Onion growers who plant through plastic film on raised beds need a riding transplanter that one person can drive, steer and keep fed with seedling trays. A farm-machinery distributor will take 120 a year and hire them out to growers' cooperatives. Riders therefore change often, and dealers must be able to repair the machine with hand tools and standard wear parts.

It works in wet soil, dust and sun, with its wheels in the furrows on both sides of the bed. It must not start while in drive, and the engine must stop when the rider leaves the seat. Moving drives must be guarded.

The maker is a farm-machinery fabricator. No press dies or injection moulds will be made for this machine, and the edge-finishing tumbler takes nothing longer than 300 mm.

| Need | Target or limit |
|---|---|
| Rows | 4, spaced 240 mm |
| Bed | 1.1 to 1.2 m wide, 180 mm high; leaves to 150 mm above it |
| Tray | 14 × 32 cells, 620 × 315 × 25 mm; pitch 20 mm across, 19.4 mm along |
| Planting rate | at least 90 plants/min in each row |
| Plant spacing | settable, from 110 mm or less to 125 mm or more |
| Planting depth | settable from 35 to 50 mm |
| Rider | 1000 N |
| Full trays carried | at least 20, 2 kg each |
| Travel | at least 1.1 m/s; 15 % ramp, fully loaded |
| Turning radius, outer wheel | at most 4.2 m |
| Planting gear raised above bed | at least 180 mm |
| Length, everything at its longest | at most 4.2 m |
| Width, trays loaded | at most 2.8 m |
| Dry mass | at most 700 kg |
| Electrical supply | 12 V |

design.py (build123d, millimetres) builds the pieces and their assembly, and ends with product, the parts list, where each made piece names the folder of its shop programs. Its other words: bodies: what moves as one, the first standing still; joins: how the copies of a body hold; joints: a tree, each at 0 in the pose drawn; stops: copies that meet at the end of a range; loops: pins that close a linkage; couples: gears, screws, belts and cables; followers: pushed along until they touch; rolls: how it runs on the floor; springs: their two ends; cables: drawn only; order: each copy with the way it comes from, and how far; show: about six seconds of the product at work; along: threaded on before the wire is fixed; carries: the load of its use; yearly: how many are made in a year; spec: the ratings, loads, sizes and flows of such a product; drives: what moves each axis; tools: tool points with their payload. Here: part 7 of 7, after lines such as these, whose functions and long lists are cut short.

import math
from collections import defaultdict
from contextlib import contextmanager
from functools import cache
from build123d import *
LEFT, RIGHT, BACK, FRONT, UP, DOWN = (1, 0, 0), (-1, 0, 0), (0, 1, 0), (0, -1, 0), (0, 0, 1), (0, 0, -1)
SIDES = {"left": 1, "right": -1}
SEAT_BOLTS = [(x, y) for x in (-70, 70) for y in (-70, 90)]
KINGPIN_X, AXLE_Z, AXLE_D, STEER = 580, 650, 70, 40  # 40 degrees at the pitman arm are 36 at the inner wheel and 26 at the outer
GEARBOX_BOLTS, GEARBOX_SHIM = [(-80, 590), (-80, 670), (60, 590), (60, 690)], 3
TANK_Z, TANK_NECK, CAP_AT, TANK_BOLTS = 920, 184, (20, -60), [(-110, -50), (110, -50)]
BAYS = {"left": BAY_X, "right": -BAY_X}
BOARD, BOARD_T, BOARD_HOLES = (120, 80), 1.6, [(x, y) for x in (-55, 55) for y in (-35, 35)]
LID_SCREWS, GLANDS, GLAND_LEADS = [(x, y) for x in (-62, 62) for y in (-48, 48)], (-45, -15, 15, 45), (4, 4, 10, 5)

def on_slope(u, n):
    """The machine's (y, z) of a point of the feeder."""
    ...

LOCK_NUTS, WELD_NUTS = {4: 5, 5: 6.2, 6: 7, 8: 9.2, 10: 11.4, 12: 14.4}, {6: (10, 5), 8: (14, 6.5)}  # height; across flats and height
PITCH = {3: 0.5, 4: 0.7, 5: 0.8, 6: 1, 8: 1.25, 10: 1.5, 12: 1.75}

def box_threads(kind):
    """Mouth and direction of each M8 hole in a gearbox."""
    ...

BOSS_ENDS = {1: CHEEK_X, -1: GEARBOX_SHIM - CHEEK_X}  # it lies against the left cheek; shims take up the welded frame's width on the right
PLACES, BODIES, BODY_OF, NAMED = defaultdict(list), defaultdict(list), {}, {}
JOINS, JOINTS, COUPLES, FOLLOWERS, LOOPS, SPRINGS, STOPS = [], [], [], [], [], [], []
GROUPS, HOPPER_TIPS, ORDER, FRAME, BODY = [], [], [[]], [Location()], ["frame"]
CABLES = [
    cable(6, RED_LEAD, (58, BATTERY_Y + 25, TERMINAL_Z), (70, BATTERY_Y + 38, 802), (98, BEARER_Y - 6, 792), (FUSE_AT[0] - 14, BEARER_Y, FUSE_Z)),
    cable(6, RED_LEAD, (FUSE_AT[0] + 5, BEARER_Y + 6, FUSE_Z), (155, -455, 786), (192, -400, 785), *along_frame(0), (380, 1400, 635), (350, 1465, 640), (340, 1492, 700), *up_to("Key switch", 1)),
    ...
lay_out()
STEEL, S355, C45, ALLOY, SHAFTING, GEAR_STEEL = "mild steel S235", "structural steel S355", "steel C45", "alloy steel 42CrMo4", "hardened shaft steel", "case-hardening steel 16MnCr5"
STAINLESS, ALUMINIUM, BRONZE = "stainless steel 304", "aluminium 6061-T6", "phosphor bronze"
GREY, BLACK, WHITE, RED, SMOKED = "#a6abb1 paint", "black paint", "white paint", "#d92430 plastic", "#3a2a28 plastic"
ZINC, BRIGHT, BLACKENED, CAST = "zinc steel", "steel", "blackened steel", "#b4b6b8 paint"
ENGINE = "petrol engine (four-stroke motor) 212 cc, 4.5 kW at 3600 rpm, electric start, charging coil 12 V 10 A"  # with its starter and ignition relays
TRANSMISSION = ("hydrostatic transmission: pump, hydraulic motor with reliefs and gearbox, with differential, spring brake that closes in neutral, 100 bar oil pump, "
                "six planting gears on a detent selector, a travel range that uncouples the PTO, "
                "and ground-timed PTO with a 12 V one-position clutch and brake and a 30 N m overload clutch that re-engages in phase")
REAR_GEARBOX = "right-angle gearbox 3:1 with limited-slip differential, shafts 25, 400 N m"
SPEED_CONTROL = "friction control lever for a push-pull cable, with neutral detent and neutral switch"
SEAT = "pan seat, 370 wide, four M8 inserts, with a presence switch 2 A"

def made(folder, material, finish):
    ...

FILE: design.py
def bought(name, finish=None, material=None, grams=None, **more):
    return {"bought": name, **({"finish": finish, "material": material, "grams": grams} if finish else {}), **more}


def thread(d, start, way, length, male=False, pitch=None):
    return {"male": male, "d": d, "pitch": pitch or PITCH[d], "from": list(start), "to": list(Vector(start) + Vector(way) * length)}


WHEELS = [f"{name} {end} wheel" for end in ("rear", "front") for name in SIDES]

product = {
    "name": "Riding onion transplanter, four rows",
    "yearly": 120,
    "pieces": {
        "Front beam": made("front_beam", S355, GREY),
        "Rider bracket": made("rider_bracket", STEEL, GREY),
        "Cheek plate": made("cheek_plate", STEEL, GREY),
        "Link bracket": made("link_bracket", STEEL, GREY),
        "Side tube": made("side_tube", S355, GREY),
        "Leg hanger": made("leg_hanger", S355, GREY),
        "Tube plate": made("tube_plate", STEEL, GREY),
        "Bearing boss": made("bearing_boss", STEEL, GREY),
        "Cable hanger": made("cable_hanger", STEEL, GREY),
        "Step web": made("step_web", STEEL, GREY),
        "Step": made("step", STEEL, GREY),
        "Deck stool": made("deck_stool", STEEL, GREY),
        "Weld nut M6": bought("hexagon weld nut DIN 929 M6", GREY, STEEL, 3, threads=[thread(6, (0, 0, 0), UP, WELD_NUTS[6][1])]),
        "Side hanger": made("side_hanger", STEEL, GREY),
        "Inner bracket": made("inner_bracket", STEEL, GREY),
        "Outer bracket": made("outer_bracket", S355, GREY),
        "Engine plate": made("engine_plate", STEEL, GREY),
        "Battery stop": made("battery_stop", STEEL, GREY),
        "Wing plate": made("wing_plate", STEEL, GREY),
        "Steering floor": made("steering_floor", STEEL, GREY),
        "Steering sleeve": made("steering_sleeve", STEEL, GREY),
        "Steering cheek": made("steering_cheek", STEEL, GREY),
        "Nose plate": made("nose_plate", STEEL, GREY),
        "Marker lug": made("marker_lug", STEEL, GREY),
        "Deck bearer": made("deck_bearer", STEEL, GREY),
        "Tank shelf": made("tank_shelf", STEEL, GREY),
        "Lift boss": made("lift_boss", STEEL, GREY),
        "Lift rib": made("lift_rib", STEEL, GREY),
        "Lift lug": made("lift_lug", STEEL, GREY),
        "Bumper stay": made("bumper_stay", STEEL, GREY),
        "Deck web": made("deck_web", STEEL, GREY),
        "Bonnet lug": made("bonnet_lug", STEEL, GREY),
        "Anchor plate": made("anchor_plate", STEEL, GREY),
        "Strut": made("strut", STEEL, GREY),
        "Strut plate": made("strut_plate", STEEL, GREY),
        "Deck stay": made("deck_stay", STEEL, GREY),
        "Deck plate": made("deck_plate", STEEL, GREY),
        "Rear beam": made("rear_beam", S355, GREY),
        "Leg plate": made("leg_plate", STEEL, GREY),
        "Case cap": made("case_cap", STEEL, GREY),
        "Left leg channel": made("left_leg_channel", STEEL, GREY),
        "Outrigger": made("outrigger", STEEL, GREY),
        "Rack socket": made("rack_socket", STEEL, GREY),
        "Beam saddle": made("beam_saddle", STEEL, GREY),
        "Weld nut M8": bought("hexagon weld nut DIN 929 M8", GREY, STEEL, 6, threads=[thread(8, (0, 0, 0), UP, WELD_NUTS[8][1])]),
        "Foot arm": made("foot_arm", STEEL, GREY),
        "Right leg channel": made("right_leg_channel", STEEL, GREY),
        "Foot rail": made("foot_rail", STEEL, GREY),
        "Foot board": made("foot_board", STEEL, GREY),
        "Seat post": made("seat_post", STEEL, GREY),
        "Seat plate": made("seat_plate", STEEL, GREY),
        "Post cheek": made("post_cheek", STEEL, GREY),
        "Foot step": made("foot_step", STEEL, GREY),
        "Rear panel": made("rear_panel", STEEL, GREY),
        "Panel rib": made("panel_rib", STEEL, GREY),
        "Rivet nut M6": bought("blind rivet nut M6, thin head, sheet 3-6", ZINC, STEEL, 4, threads=[thread(6, (0, 0, 0), UP, 14)]),
        "Bush 16x18x10 flanged": bought("flanged bronze bush 16 x 18 x 10", "bronze", BRONZE, 8),
        "Transmission case": bought(TRANSMISSION, CAST, "aluminium A380", 26000, threads=[thread(10, (x, y, z), (-s, 0, 0), 29) for y, z in GEARBOX_BOLTS for s, x in BOSS_ENDS.items()]),
        "Transmission input": bought(TRANSMISSION, BRIGHT, C45, 800),
        "Transmission axle": bought(TRANSMISSION, BRIGHT, C45, 4500),
        "Transmission output": bought(TRANSMISSION, BRIGHT, C45, 600),
        "Transmission pto": bought(TRANSMISSION, BRIGHT, C45, 100),
        "Spacing selector": bought(TRANSMISSION, BLACK, STEEL, 150),
        "Input pulley": bought("V-pulley SPA 100, bore 20", BLACKENED, "cast iron", 1050),
        "Spring pin 6x40": bought("slotted spring pin ISO 8752 6 x 40, heavy duty", BLACKENED, "spring steel", 5.7),
        "Sprocket 10B 13": bought("sprocket 10B-1, 13 teeth, bore 25", BLACKENED, C45, 330),
        "Spring pin 8x40": bought("slotted spring pin ISO 8752 8 x 40, heavy duty", BLACKENED, "spring steel", 10.1),
        "Shim 10x26x3": bought("laminated shim 10.5 x 26 x 3, peeled to fit", ZINC, STEEL, 10),
        "Gear case": made("gear_case", STEEL, BLACK),
        "Case end": made("case_end", STEEL, BLACK),
        "Axle boss": made("axle_boss", STEEL, BLACK),
        "Axle tube": made("axle_tube", STEEL, BLACK),
        "Case foot": made("case_foot", STEEL, BLACK),
        "Drop leg": made("drop_leg", S355, BLACK),
        "Leg lug": made("leg_lug", STEEL, BLACK),
        "Bolt M10x20": bought("ISO4017 M10x20"),

        "Half shaft": made("half_shaft", SHAFTING, BRIGHT),
        "Mitre gear": bought("bevel gearbox set, module 3, 20:20, hardened, hexagon bores 24", BLACKENED, GEAR_STEEL, 220),
        "End washer M8": bought("shaft end washer 8.4 x 32 x 3", BLACKENED, C45, 18),
        "King shaft": made("king_shaft", SHAFTING, BRIGHT),
        "Case lid": made("case_lid", STEEL, GREY),
        "Bolt M6x130": bought("ISO4017 M6x130"),
        "Thrust washer": bought("thrust washer 45 x 62 x 2", "bronze", BRONZE, 24),
        "Knuckle case": made("knuckle_case", STEEL, GREY),
        "Hub plate": made("hub_plate", STEEL, GREY),
        "Knuckle neck": made("knuckle_neck", STEEL, GREY),
        "Steering arm": made("steering_arm", STEEL, GREY),
        "Crown wheel": bought("bevel reducer set, module 3, 13:39, hardened, hexagon bores 24, ground hubs", BLACKENED, GEAR_STEEL, 850),
        "End washer M12": bought("thick washer DIN 6340 M12", ZINC, C45, 32),
        "Hub housing": made("hub_housing", STEEL, GREY),
        "Wheel shaft": made("wheel_shaft", ALLOY, BRIGHT),
        "Bearing 6206 outer": bought("ball bearing 6206-2RS, 30 x 62 x 16", BRIGHT, "bearing steel 100Cr6", 140),
        "Bearing 6206 inner": bought("ball bearing 6206-2RS, 30 x 62 x 16", BRIGHT, "bearing steel 100Cr6", 60),
        "Spacer 30x40x16": bought("spacer sleeve 30 x 40 x 16", BRIGHT, STEEL, 69),
        "Shaft seal": bought("shaft seal 40 x 62 x 10, with dust lip", "black rubber", "rubber NBR", 35),
        "Bolt M8x16": bought("ISO4017 M8x16"),
        "Bevel pinion": bought("bevel reducer set, module 3, 13:39, hardened, hexagon bores 24, ground hubs", BLACKENED, GEAR_STEEL, 290),
        "Bolt M8x35": bought("ISO4017 M8x35"),
        "Needle bearing": bought("needle roller bearing NK 38/20, 38 x 48 x 20", BRIGHT, "bearing steel 100Cr6", 75),
        "Bush 45x50x25": bought("bronze bush 45 x 50 x 25", "bronze", BRONZE, 80),
        "Knuckle lid": made("knuckle_lid", STEEL, GREY),
        "Bolt M6x85": bought("ISO4017 M6x85"),
        "Engine mount": bought("hexagon steel standoff 24 x 20, two M8 studs", ZINC, STEEL, 95, threads=[thread(8, (0, 0, 0), DOWN, 16, True), thread(8, (0, 0, 20), UP, 25, True)]),
        "Lock nut M8": bought("ISO7040 M8"),
        "Engine": bought(ENGINE, CAST, "aluminium A380", 16000),
        "Engine cowl": bought(ENGINE, "black plastic", "PP", 1800),
        "Engine shaft": bought(ENGINE, BRIGHT, C45, 190),
        "Engine pulley": bought("V-pulley SPA 80, bore 20", BLACKENED, "cast iron", 700),
        "V-belt": bought("cogged V-belt XPA 907", "black rubber", "rubber", 100),
        "Heat shield": made("heat_shield", STAINLESS, "stainless steel"),
        "Screw M5x12": bought("ISO7380 M5x12"),
        "Lock nut M5": bought("ISO7040 M5"),
        "Fuel tank": bought("fuel tank 3.6 l with tap and cap", "#cfc39a plastic", "HDPE", 800, threads=[thread(6, (*p, 0), UP, 12) for p in TANK_BOLTS]),
        "Tank cap": bought("fuel tank 3.6 l with tap and cap", "black plastic", "PA6", 50),
        "Bolt M6x12": bought("ISO4017 M6x12"),
        "Battery": bought("sealed starter battery 12 V 12 Ah", "black plastic", "PP", 4200),
        "Terminal boot": bought("insulating boot for a battery terminal", "black rubber", "rubber", 5),
        "Battery strap": made("battery_strap", STEEL, BLACK),
        "Fuse holder": bought("blade fuse 20 A in a splash-proof holder", "black plastic", "PA6", 20),
        "Angle sensor": bought("contactless angle sensor 5 V 10 mA, IP67", "black plastic", "PA6", 40),
        "Bush 25x28x20 flanged": bought("flanged bronze bush 25 x 28 x 20", "bronze", BRONZE, 28),
        "Pitman collar": made("pitman_collar", STEEL, ZINC),
        "Pitman arm": made("pitman_arm", STEEL, GREY),
        "Pitman shaft": made("pitman_shaft", STEEL, GREY),
        "Pitman boss": made("pitman_boss", STEEL, GREY),
        "Sensor magnet": bought("MAGNET 10x3"),
        "Steering barrel": bought("hydraulic cylinder 32/20 x 100, 160 bar", BLACK, C45, 1500),
        "Steering ram": bought("hydraulic cylinder 32/20 x 100, 160 bar", "chrome", C45, 700),
        "Shoulder screw 16x20": bought("shoulder screw 16 x 20, M12, 12.9", BLACKENED, "alloy steel 42CrMo4", 78, threads=[thread(12, (0, 0, 0), DOWN, 14.4, True)]),
        "Tie rod": made("tie_rod", STEEL, ZINC),
        "Nut M12": bought("ISO4032 M12"),
        "Rod end": bought("rod end M12, male", ZINC, C45, 70, threads=[thread(12, (54, 0, 0), RIGHT, 33, True)]),
        "Rod end ball": bought("rod end M12, male", BRIGHT, "bearing steel 100Cr6", 30),
        "Bolt M12x55": bought("ISO4017 M12x55"),
        "Lock nut M12": bought("ISO7040 M12"),
        "Bearing 6005 outer": bought("ball bearing 6005-2RS, 25 x 47 x 12", BRIGHT, "bearing steel 100Cr6", 48),
        "Bearing 6005 inner": bought("ball bearing 6005-2RS, 25 x 47 x 12", BRIGHT, "bearing steel 100Cr6", 32),
        "Rear gearbox side shaft": bought(REAR_GEARBOX, BRIGHT, GEAR_STEEL, 650),
        "Rear gearbox case": bought(REAR_GEARBOX, CAST, "aluminium A380", 6800, threads=[thread(8, *hole, 12) for hole in box_threads("Rear gearbox")]),
        "Rear gearbox sleeve": bought(REAR_GEARBOX, BRIGHT, GEAR_STEEL, 700),
        "Rear gearbox shaft": bought(REAR_GEARBOX, BRIGHT, GEAR_STEEL, 200),
        "Long shaft": made("long_shaft", SHAFTING, BRIGHT),
        "Front chain": bought("roller chain 10B-1, 71 links, one cranked", BLACKENED, C45, 1070),
        "Chain rider": made("chain_rider", "acetal (POM)", "black plastic"),
        "Spacer 8x12x28": bought("spacer sleeve 8 x 12 x 28", ZINC, STEEL, 13),
        "Large washer M8": bought("large washer ISO 7093 M8", ZINC, STEEL, 6),
        "Bolt M8x55": bought("ISO4017 M8x55"),
        "Chain guard": made("chain_guard", STEEL, BLACK),
        "Screw M6x16": bought("ISO7380 M6x16"),
        "Lock nut M6": bought("ISO7040 M6"),
        "Cross shaft": made("cross_shaft", SHAFTING, BRIGHT),
        "Flange bearing housing": bought("flange bearing unit UCF 205, bore 25", BLACK, "cast iron", 680),
        "Flange bearing ring": bought("flange bearing unit UCF 205, bore 25", BRIGHT, "bearing steel 100Cr6", 120),
        "Bolt M10x30": bought("ISO4017 M10x30"),
        "Sprocket 10B 39": bought("sprocket 10B-1, 39 teeth, hexagon bore 24", BLACKENED, C45, 2300),
        "Rear chain": bought("roller chain 10B-1, 77 links, one cranked", BLACKENED, C45, 1160),
        "Case cover": made("case_cover", STEEL, WHITE),
        "Case wrap": made("case_wrap", STEEL, WHITE),
        "Case pillar": made("case_pillar", STEEL, WHITE),
        "Bolt M6x55": bought("ISO4017 M6x55"),
        "Front yoke": bought("guarded telescopic cardan shaft 40, bore 20, outer half", BLACKENED, C45, 240),
        "Front cross": bought("guarded telescopic cardan shaft 40, bore 20, outer half", BLACKENED, C45, 70),
        "Cardan tube": bought("guarded telescopic cardan shaft 40, bore 20, outer half", BLACKENED, C45, 870),
        "Tool bar": made("tool_bar", STEEL, GREY),
        "Crush tube": made("crush_tube", STEEL, GREY),
        "Side plate": made("side_plate", STEEL, GREY),
        "Middle plate": made("middle_plate", STEEL, GREY),
        "Top bar": made("top_bar", STEEL, GREY),
        "Short crush tube": made("short_crush_tube", STEEL, GREY),
        "Press bar": made("press_bar", STEEL, GREY),
        "Gearbox seat": made("gearbox_seat", STEEL, GREY),
        "Roll sleeve": made("roll_sleeve", STEEL, GREY),
        "Roll web": made("roll_web", STEEL, GREY),
        "Clamp plate": made("clamp_plate", STEEL, GREY),
        "Spring seat": made("spring_seat", STEEL, GREY),
        "Belt plate": made("belt_plate", STEEL, GREY),
        "Left shaft guard": made("left_shaft_guard", STEEL, GREY),
        "Leaf shelf": made("leaf_shelf", STEEL, GREY),
        "Drop funnel": made("drop_funnel", STEEL, GREY),
        "Return guide": made("return_guide", STEEL, GREY),
        "Guide bar": made("guide_bar", STEEL, GREY),
        "Guide stay": made("guide_stay", STEEL, GREY),
        "Right shaft guard": made("right_shaft_guard", STEEL, GREY),
        "Bush 15x17x5 flanged": bought("flanged bronze bush 15 x 17 x 5", "bronze", BRONZE, 6),
        "Bush 30x34x30": bought("bronze bush 30 x 34 x 30", "bronze", BRONZE, 53),
        "Belt gearbox case": bought("right-angle gearbox 1:2, hollow shaft 15, stub 12", CAST, "aluminium A380", 1300, threads=[thread(8, *hole, 12) for hole in box_threads("Belt gearbox")]),
        "Belt gearbox sleeve": bought("right-angle gearbox 1:2, hollow shaft 15, stub 12", BRIGHT, GEAR_STEEL, 250),
        "Belt gearbox shaft": bought("right-angle gearbox 1:2, hollow shaft 15, stub 12", BRIGHT, GEAR_STEEL, 50),
        "Belt coupling": bought("Oldham coupling 25 x 28, bores 12", "aluminium", ALUMINIUM, 28),
        "Bush 12x14x10 flanged": bought("flanged bronze bush 12 x 14 x 10", "bronze", BRONZE, 6),
        "Belt gear": made("belt_gear", C45, BRIGHT),
        "Pulley shaft": made("pulley_shaft", STEEL, ZINC),
        "Drive pulley": bought("toothed pulley T2.5, 16 teeth, flanged, for a belt of 25, bore 6", "aluminium", ALUMINIUM, 7),
        "Idle pulley": bought("toothed idler pulley T2.5, 16 teeth, flanged, for a belt of 25, running bore 6", "white plastic", "acetal (POM)", 4),
        "Spacer 4x6x30": bought("spacer sleeve 4 x 6 x 30", "stainless steel", STAINLESS, 4),
        "Cross belt": bought("toothed belt 25 T2.5 / 280 with 14 welded cleats", "#2f7d4a plastic", "TPU", 12),
        "Stripper comb": made("stripper_comb", STAINLESS, "stainless steel"),
        "Screw M4x55": bought("ISO4762 M4x55"),
        "Head foot": made("head_foot", STEEL, GREY),
        "Head plate": made("head_plate", STEEL, GREY),
        "Sprocket 06B 13": bought("sprocket 06B-1, 13 teeth, bore 15", BLACKENED, C45, 70),
        "Head shaft": made("head_shaft", SHAFTING, BRIGHT),
        "Spring pin 4x24": bought("slotted spring pin ISO 8752 4 x 24, heavy duty", BLACKENED, "spring steel", 1.5),
        "Sun gear": made("sun_gear", GEAR_STEEL, BRIGHT),
        "Countersunk M4x20": bought("ISO10642 M4x20"),
        "Face seal 55": bought("axial lip seal 55 x 71 x 4", "black rubber", "rubber NBR", 5),
        "Bearing 6002 outer": bought("ball bearing 6002-2RS, 15 x 32 x 9", BRIGHT, "bearing steel 100Cr6", 18),
        "Bearing 6002 inner": bought("ball bearing 6002-2RS, 15 x 32 x 9", BRIGHT, "bearing steel 100Cr6", 12),
        "Spacer 15x20x2": bought("spacer sleeve 15 x 20 x 2", BRIGHT, STEEL, 2),
        "First arm": made("first_arm", ALUMINIUM, "aluminium"),
        "Face seal 24": bought("axial lip seal 24 x 41 x 4", "black rubber", "rubber NBR", 3),
        "Second sun": made("second_sun", GEAR_STEEL, BRIGHT),
        "Dowel 8x24": bought("ISO2338 8x24"),
        "First idler": made("first_idler", GEAR_STEEL, BRIGHT),
        "Bush 8x10x10": bought("bronze bush 8 x 10 x 10", "bronze", BRONZE, 2.5),
        "Planet shaft": made("planet_shaft", GEAR_STEEL, BRIGHT),
        "First cover": made("first_cover", STAINLESS, "stainless steel"),
        "Screw M4x12": bought("ISO7380 M4x12"),
        "Spring pin 4x30": bought("slotted spring pin ISO 8752 4 x 30, heavy duty", BLACKENED, "spring steel", 1.9),
        "Second arm": made("second_arm", ALUMINIUM, "aluminium"),
        "Bush 15x17x14": bought("bronze bush 15 x 17 x 14", "bronze", BRONZE, 6),
        "Jaw cam": made("jaw_cam", C45, BRIGHT),
        "Second idler": made("second_idler", GEAR_STEEL, BRIGHT),
        "Hopper shaft": made("hopper_shaft", GEAR_STEEL, BRIGHT),
        "Second cover": made("second_cover", STAINLESS, "stainless steel"),
        "Fixed jaw": made("fixed_jaw", STAINLESS, "stainless steel"),
        "Hopper hub": made("hopper_hub", STAINLESS, "stainless steel"),
        "Jaw post": made("jaw_post", STAINLESS, "stainless steel"),
        "Roller post": made("roller_post", STAINLESS, "stainless steel"),
        "Cam roller": bought("sealed stainless track roller 696-2RS, 6 x 15 x 5, hardened", "stainless steel", "stainless steel 420", 4),
        "Moving jaw": made("moving_jaw", STAINLESS, "stainless steel"),
        "Jaw pin": bought("clevis pin 6 x 57, grooved for a DIN 6799 5", "stainless steel", STAINLESS, 14),
        "E-clip 5": bought("DIN6799 5"),
        "Gate roller": made("gate_roller", "acetal (POM)", "black plastic"),
        "Jaw spring": made("jaw_spring", STAINLESS, "stainless steel"),
        "Gate flap": made("gate_flap", STEEL, GREY),
        "Gate arm": made("gate_arm", STEEL, GREY),
        "Spring anchor": bought("grooved pin with neck DIN 1469 6 x 16", ZINC, STEEL, 3.4),
        "Bolt M10x60": bought("ISO4017 M10x60"),
        "Receiver": made("receiver", STEEL, ZINC),
        "Receiver comb": made("receiver_comb", STEEL, ZINC),
        "Receiver arm": made("receiver_arm", STEEL, ZINC),
        "Shaft hub": made("shaft_hub", STEEL, ZINC),
        "Receiver shaft": made("receiver_shaft", SHAFTING, BRIGHT),
        "Receiver rocker": made("receiver_rocker", STEEL, ZINC),
        "Dowel 10x24": bought("ISO2338 10x24"),
        "Feeder bed": made("feeder_bed", STEEL, ZINC),
        "Tray rail": made("tray_rail", STEEL, ZINC),
        "Rail lip": made("rail_lip", STEEL, ZINC),
        "Chute": made("chute", "ASA", "white plastic"),
        "Washer M4": bought("ISO7089 M4"),
        "Lock nut M4": bought("ISO10511 M4"),
        "Guide rod": made("guide_rod", STEEL, ZINC),
        "Fed tray": bought("seedling tray with its soil, in the feeder", "#2a2b2d plastic", "PP", 1500),
        "Fed seedlings": bought("onion seedlings of a part-used tray", "#7fa238 plastic", "foam", 250, prop=True),
        "Pusher spring": made("pusher_spring", STAINLESS, "stainless steel"),
        "Pusher plate": made("pusher_plate", STEEL, ZINC),
        "Dowel 5x80": bought("ISO2338 5x80"),
        "Bush 10x14x35": bought("bronze bush 10 x 14 x 35", "bronze", BRONZE, 23),
        "Washer M6": bought("ISO7089 M6"),
        "Feed wheel": made("feed_wheel", STEEL, ZINC),
        "Geneva wheel": made("geneva_wheel", STEEL, ZINC),
        "Index shaft": made("index_shaft", SHAFTING, BRIGHT),
        "Eccentric": made("eccentric", STEEL, ZINC),
        "Sprocket 06B 35": bought("sprocket 06B-1, 35 teeth, bore 15, on a ball torque limiter of 70 N m that re-engages in phase", BLACKENED, C45, 550),
        "Geneva crank": made("geneva_crank", STEEL, ZINC),
        "Geneva lock": made("geneva_lock", STEEL, ZINC),
        "Camshaft": made("camshaft", SHAFTING, BRIGHT),
        "Receiver cam": made("receiver_cam", STEEL, ZINC),
        "Lay gearbox case": bought("right-angle gearbox 1:1, hollow shaft 15, 45 N m", CAST, "aluminium A380", 1100, threads=[thread(8, *hole, 12) for hole in box_threads("Lay gearbox")]),
        "Lay gearbox sleeve": bought("right-angle gearbox 1:1, hollow shaft 15, 45 N m", BRIGHT, GEAR_STEEL, 300),
        "Lay gearbox shaft": bought("right-angle gearbox 1:1, hollow shaft 15, 45 N m", BRIGHT, GEAR_STEEL, 220),
        "Lay shaft": made("lay_shaft", SHAFTING, BRIGHT),
        "Step wheel": made("step_wheel", STEEL, ZINC),
        "Step crank": made("step_crank", STEEL, ZINC),
        "Step lock": made("step_lock", STEEL, ZINC),
        "Sprocket 06B 26": bought("sprocket 06B-1, 26 teeth, bore 15", BLACKENED, C45, 220),
        "Sprocket 06B 10": bought("sprocket 06B-1, 10 teeth, bore 15", BLACKENED, C45, 40),
        "Countershaft": made("countershaft", SHAFTING, BRIGHT),
        "Drive guard": made("drive_guard", STEEL, GREY),
        "Guard stay": made("guard_stay", STEEL, GREY),
        "Cam guard": made("cam_guard", STEEL, GREY),
        "Upper shaft": made("upper_shaft", SHAFTING, BRIGHT),
        "Cam chain": bought("roller chain 06B-1, 92 links", BLACKENED, C45, 360),
        "Upper chain": bought("roller chain 06B-1, 99 links, one of them cranked", BLACKENED, C45, 380),
        "Head chain": bought("roller chain 06B-1, 48 links", BLACKENED, C45, 190),
        "Rear yoke": bought("guarded telescopic cardan shaft 40, bore 20, inner half", BLACKENED, C45, 240),
        "Rear cross": bought("guarded telescopic cardan shaft 40, bore 20, inner half", BLACKENED, C45, 70),
        "Cardan bar": bought("guarded telescopic cardan shaft 40, bore 20, inner half", BLACKENED, C45, 760),
        "Spring cap": made("spring_cap", STEEL, ZINC),
        "Bolt M8x20": bought("ISO4017 M8x20"),
        "Press spring": made("press_spring", STAINLESS, "stainless steel"),
        "Press sleeve": made("press_sleeve", STEEL, GREY),
        "Press lever": made("press_lever", STEEL, GREY),
        "Press arm": made("press_arm", STEEL, GREY),
        "Stub axle": made("stub_axle", S355, GREY),
        "Bush 12x14x15": bought("bronze bush 12 x 14 x 15", "bronze", BRONZE, 5),
        "Dish hub": made("dish_hub", STEEL, GREY),
        "Press wheel": made("wheel_dish", STEEL, GREY),
        "Washer 12x20x1": bought("shim ring 12 x 20 x 1", ZINC, STEEL, 2),
        "E-clip 9": bought("DIN6799 9"),
        "Press spacer": made("press_spacer", STEEL, ZINC),
        "Press rod": made("press_rod", SHAFTING, BRIGHT),
        "Hitch tube": made("hitch_tube", STEEL, GREY),
        "Roll pin": made("roll_pin", STEEL, GREY),
        "Roll lug": made("roll_lug", STEEL, GREY),
        "Levelling lug": made("levelling_lug", STEEL, GREY),
        "Levelling nut": made("levelling_nut", STEEL, ZINC),
        "Hitch post": made("hitch_post", STEEL, GREY),
        "Bolt M12x25": bought("ISO4017 M12x25"),
        "Lift barrel": bought("hydraulic cylinder 32/20 x 80, 160 bar", BLACK, C45, 1500),
        "Lift ram": bought("hydraulic cylinder 32/20 x 80, 160 bar", "chrome", C45, 700),
        "Torque tube": made("torque_tube", STEEL, GREY),
        "Lift lever": made("lift_lever", STEEL, GREY),
        "Lever cheek": made("lever_cheek", STEEL, GREY),
        "Lift link": made("lift_link", STEEL, GREY),
        "Shim 16x28x2": bought("laminated shim 16.2 x 28 x 2, peeled to fit", ZINC, STEEL, 6),
        "Shoulder screw 16x16": bought("shoulder screw 16 x 16, M12, 12.9", BLACKENED, "alloy steel 42CrMo4", 72, threads=[thread(12, (0, 0, 0), DOWN, 14.4, True)]),
        "Gauge arm": made("gauge_arm", STEEL, GREY),
        "Gauge wheel": made("gauge_wheel", STEEL, WHITE),
        "Shoulder screw 16x30": bought("shoulder screw 16 x 30, M12, 12.9", BLACKENED, "alloy steel 42CrMo4", 94, threads=[thread(12, (0, 0, 0), DOWN, 14.4, True)]),
        "Post foot": made("post_foot", STEEL, GREY),
        "Hood post": made("hood_post", STEEL, GREY),
        "Hood bracket": made("hood_bracket", STEEL, GREY),
        "Tongue": made("tongue", STEEL, BLACK),
        "Screw M4x6": bought("ISO7380 M4x6"),
        "Hood": made("hood", "ASA", RED),
        "Tube plug 32": bought("ribbed tube plug 32", "black plastic", "LDPE", 3),
        "Rubber washer": bought("rubber washer 6 x 16 x 2", "black rubber", "rubber", 1),
        "Hood spacer": bought("rubber spacer 6 x 16 x 12.5", "black rubber", "rubber", 3),
        "Screw M5x25": bought("ISO7380 M5x25"),
        "Valve block": bought("hydraulic valve block, two 4/3 solenoid valves 12 V 2 A, with lock valves, float for the lift and reliefs for the steering, 100 bar on the rod side and 60 on the piston", BLACKENED, "cast iron", 3800, threads=[thread(8, (x, 0, 0), UP, 16) for x in (-40, 40)]),
        "Left deck": made("left_deck", "ASA", RED),
        "Right deck": made("right_deck", "ASA", RED),
        "Bumper": made("bumper", STEEL, GREY),
        "Bumper tab": made("bumper_tab", STEEL, GREY),
        "Screw M8x25": bought("ISO7380 M8x25"),
        "Bonnet": made("bonnet", "ASA", RED),
        "Bonnet hatch": made("bonnet_hatch", "ASA", RED),
        "Hatch pull": bought("self-adhesive finger pull 100 x 40", "black plastic", "TPE", 20),
        "Window": made("window", "acrylic", SMOKED),
        "Lamp surround": made("lamp_surround", "PA12", "black plastic"),
        "Lamp ring": bought("rubber mounting ring for a lamp of 104", "black rubber", "rubber", 4),
        "Headlamp": bought("LED headlamp 12 V 10 W, 104 round, with a two-pin plug", "chrome", "aluminium A380", 260),
        "Headlamp lens": bought("LED headlamp 12 V 10 W, 104 round, with a two-pin plug", "#f2f2ec plastic", "PC", 40),
        "Knob": bought("star knob 36, M6 x 12", "black plastic", "PA6", 16, threads=[thread(6, (0, 0, 0), DOWN, 12, True)]),
        "Marker eye": made("marker_eye", STEEL, BLACK),
        "Marker rod": made("marker_rod", STEEL, BLACK),
        "Marker tip": bought("dip-moulded cap 14 x 80", "#e8481c plastic", "TPE", 12),
        "Disc spring": bought("disc spring DIN 2093 A 20, 20 x 10.2 x 1.1, 1520 N", BLACKENED, "spring steel", 2),
        "Bolt M10x45": bought("ISO4017 M10x45"),
        "Lock nut M10": bought("ISO7040 M10"),
        "Control box": bought("enclosure 140 x 110 x 45, IP65, with four cable glands", "light grey plastic", "PC", 190, threads=[thread(3, (*p, 12), DOWN, 8) for p in BOARD_HOLES] + [thread(4, (*p, 42), DOWN, 14) for p in LID_SCREWS]),
        "Control board": made("control_board", "FR4", "green plastic"),
        "Screw M3x6": bought("ISO7380 M3x6"),
        "Control lid": bought("enclosure lid 140 x 110, with its seal", "light grey plastic", "PC", 55),
        "Beam cover": made("beam_cover", STEEL, WHITE),
        "Stop button": bought("emergency stop button 22 mm, 10 A", "red plastic", "PA6", 60, threads=[thread(22, (0, 0, 0), DOWN, 14, True, 1)]),
        "Switch nut": bought("ring nut M22 x 1", "black plastic", "PA6", 3, threads=[thread(22, (0, 0, 0), UP, 7, False, 1)]),
        "Key switch": bought("key switch 22 mm, off, run and start, 20 A", "chrome", "PA6", 60, threads=[thread(22, (0, 0, 0), DOWN, 14, True, 1)]),
        "Planter switch": bought("selector switch 22 mm, off and on, 10 A", "black plastic", "PA6", 60, threads=[thread(22, (0, 0, 0), DOWN, 14, True, 1)]),
        "Joystick": bought("joystick switch 22 mm, four ways, 2 A", "black plastic", "PA6", 60, threads=[thread(22, (0, 0, 0), DOWN, 14, True, 1)]),
        "Throttle knob": bought("locking throttle control 22 mm for a push-pull cable, choke at the end of its pull", "black plastic", "PA6", 60, threads=[thread(22, (0, 0, 0), DOWN, 14, True, 1)]),
        "Range knob": bought("locking control 22 mm for a push-pull cable, two positions", "black plastic", "PA6", 60, threads=[thread(22, (0, 0, 0), DOWN, 14, True, 1)]),
        "Speed control": bought(SPEED_CONTROL, BLACK, STEEL, 350),
        "Speed lever": bought(SPEED_CONTROL, BLACK, STEEL, 220),
        "Speed grip": bought(SPEED_CONTROL, "red plastic", "PP", 50),
        "Neutral switch": bought(SPEED_CONTROL, "black plastic", "PA6", 15),
        "Fender skin": made("fender_skin", STEEL, WHITE),
        "Fender side": made("fender_side", STEEL, WHITE),
        "Reflector": bought("triangular reflector, self-adhesive", "#b3121c plastic", "acrylic", 18),
        "Foot mat": made("foot_mat", "rubber", "#7a1c22 plastic"),
        "Seat": bought(SEAT, "#3c3e42 plastic", "PP", 4500, threads=[thread(8, (*p, 0), UP, 20) for p in SEAT_BOLTS]),
        "Seat switch": bought(SEAT, "black plastic", "PA6", 20),
        "Cable tie": bought("cable tie 4.8 x 370, nylon", "black plastic", "PA6", 2),
        "Wheel hub": made("wheel_hub", STEEL, GREY),
        "Front spoke": made("front_spoke", STEEL, GREY),
        "Front rim": made("front_rim", STEEL, GREY),
        "Front web": made("front_web", STEEL, GREY),
        "Front tyre": bought("solid lug tyre for paddy wheels, 640 x 76", "black rubber", "rubber", 6200),
        "Rear spoke": made("rear_spoke", STEEL, GREY),
        "Rear rim": made("rear_rim", STEEL, GREY),
        "Rear web": made("rear_web", STEEL, GREY),
        "Rear tyre": bought("solid lug tyre for paddy wheels, 790 x 76", "black rubber", "rubber", 7200),
        "Left rack post": made("left_rack_post", STEEL, GREY),
        "Rack collar": made("rack_collar", STEEL, GREY),
        "Rack bar": made("rack_bar", STEEL, GREY),
        "Rack brace": made("rack_brace", STEEL, GREY),
        "Rack handle": made("rack_handle", STEEL, GREY),
        "Left rack stay": made("left_rack_stay", STEEL, GREY),
        "Rack arm": made("rack_arm", STEEL, GREY),
        "Shelf": made("shelf", STEEL, WHITE),
        "Tray stop": made("tray_stop", STEEL, WHITE),
        "Handle grip": bought("dip-moulded grip 8 x 70", "black plastic", "TPE", 7),
        "Tube plug 20": bought("ribbed tube plug 20", "black plastic", "LDPE", 1),
        "Tray": bought("seedling tray with its soil", "#2a2b2d plastic", "PP", 1600, prop=True),
        "Seedlings": bought("onion seedlings of one tray", "#9cc043 plastic", "foam", 400, prop=True),
        "Empty trays": bought("five empty seedling trays", "#55585a plastic", "PP", 1500, prop=True),
        "Right rack post": made("right_rack_post", STEEL, GREY),
        "Right rack stay": made("right_rack_stay", STEEL, GREY),
    },
    "bodies": dict(BODIES),
    "joins": JOINS,
    "joints": JOINTS,
    "stops": STOPS,
    "loops": LOOPS,
    "couples": COUPLES,
    "followers": FOLLOWERS,
    "springs": SPRINGS,
    "rolls": {"along": list(FRONT), "wheels": [[name, NAMED[name]] for name in WHEELS], "driven_by": WHEELS[0]},
    "drives": [
        {"joint": WHEELS[0], "by": ["Engine-1", "Engine shaft-1"], "rated": 900, "peak": 1400, "speed": 190, "brake": True},  # all four wheels together, the speed in the travel range; the reliefs open at the peak, and the rear tyres slip at 370 N m in their gearbox
        # The PTO lets go at 30 N m, under the lay gearbox's 45; the planters take most of it. The camshaft's own limiter lets go at 70, under its pin's 84.
        # With the speed lever right forward it sets 100 plugs a minute in each row, in every planting gear: 0.16 to 0.23 m/s. Switched off, the PTO stops and is held with the hoppers at the top.
        {"joint": "lay input", "by": ["Transmission case-1", "Transmission pto-1"], "rated": 25, "peak": 30, "speed": 600, "brake": True},
        {"joint": "steering", "by": NAMED["steering cylinder"], "rated": 280, "peak": 365, "speed": 20, "brake": True},
        {"joint": "lift", "by": NAMED["lift cylinder"], "rated": 1280, "peak": 1360, "speed": 7, "brake": True},  # 100 bar on the piston: at the ends of its stroke, and midway
    ],
    "tools": [
        *[{"on": bed, "at": [x, *on_slope(300, 12)], "payload_kg": 2} for name, x in BAYS.items() for bed, _ in [NAMED[f"{name} bed"]]],  # the next tray
        *[{"on": jaw, "at": tip, "payload_kg": 0.02} for jaw, tip in HOPPER_TIPS],  # a plug
    ],
    # 12 V rail: the battery and the engine's 10 A charging coil, through the 20 A fuse, the key switch and the stop button; the black leads return.
    #   Behind the stop button lie the control board, the engine's ignition relay through the seat switch, and the PTO's clutch (2 A) through the planter switch.
    #   The key works the starter relay through the neutral switch: the engine starts only in neutral, and stops when the rider leaves the seat.
    #   The board's five MOSFETs switch the four valve solenoids (2 A each, two at a time) and the headlamp (0.9 A), each by two cores of the loom.
    # 5 V rail: the board's regulator, 60 mA, for its controller, the joystick's four contacts and the steering angle sensor.
    # The stop button cuts all of these: the engine stops, the brake closes, and the lock valves hold lift and steering.
    # The lowering valve stays open while planting, so that the unit rides on its gauge wheels.
    "cables": CABLES,
    "order": GROUPS + ORDER[0],
    "show": [
        {"move": {"lay input": 2520, WHEELS[0]: 122, "lift": 0, "levelling nut": 0}, "seconds": 4.3, "steady": True},
        {"move": {"lift": 20}, "seconds": 1},
        {"move": {"steering": STEER}, "seconds": 0.7},
        {"move": {"steering": 0, "lift": 0}, "seconds": 1},
    ],
    "carries": [{"on": ["Seat-1"], "newtons": 1000}],
    "spec": {"grams": 570000, "volts": 12},
}
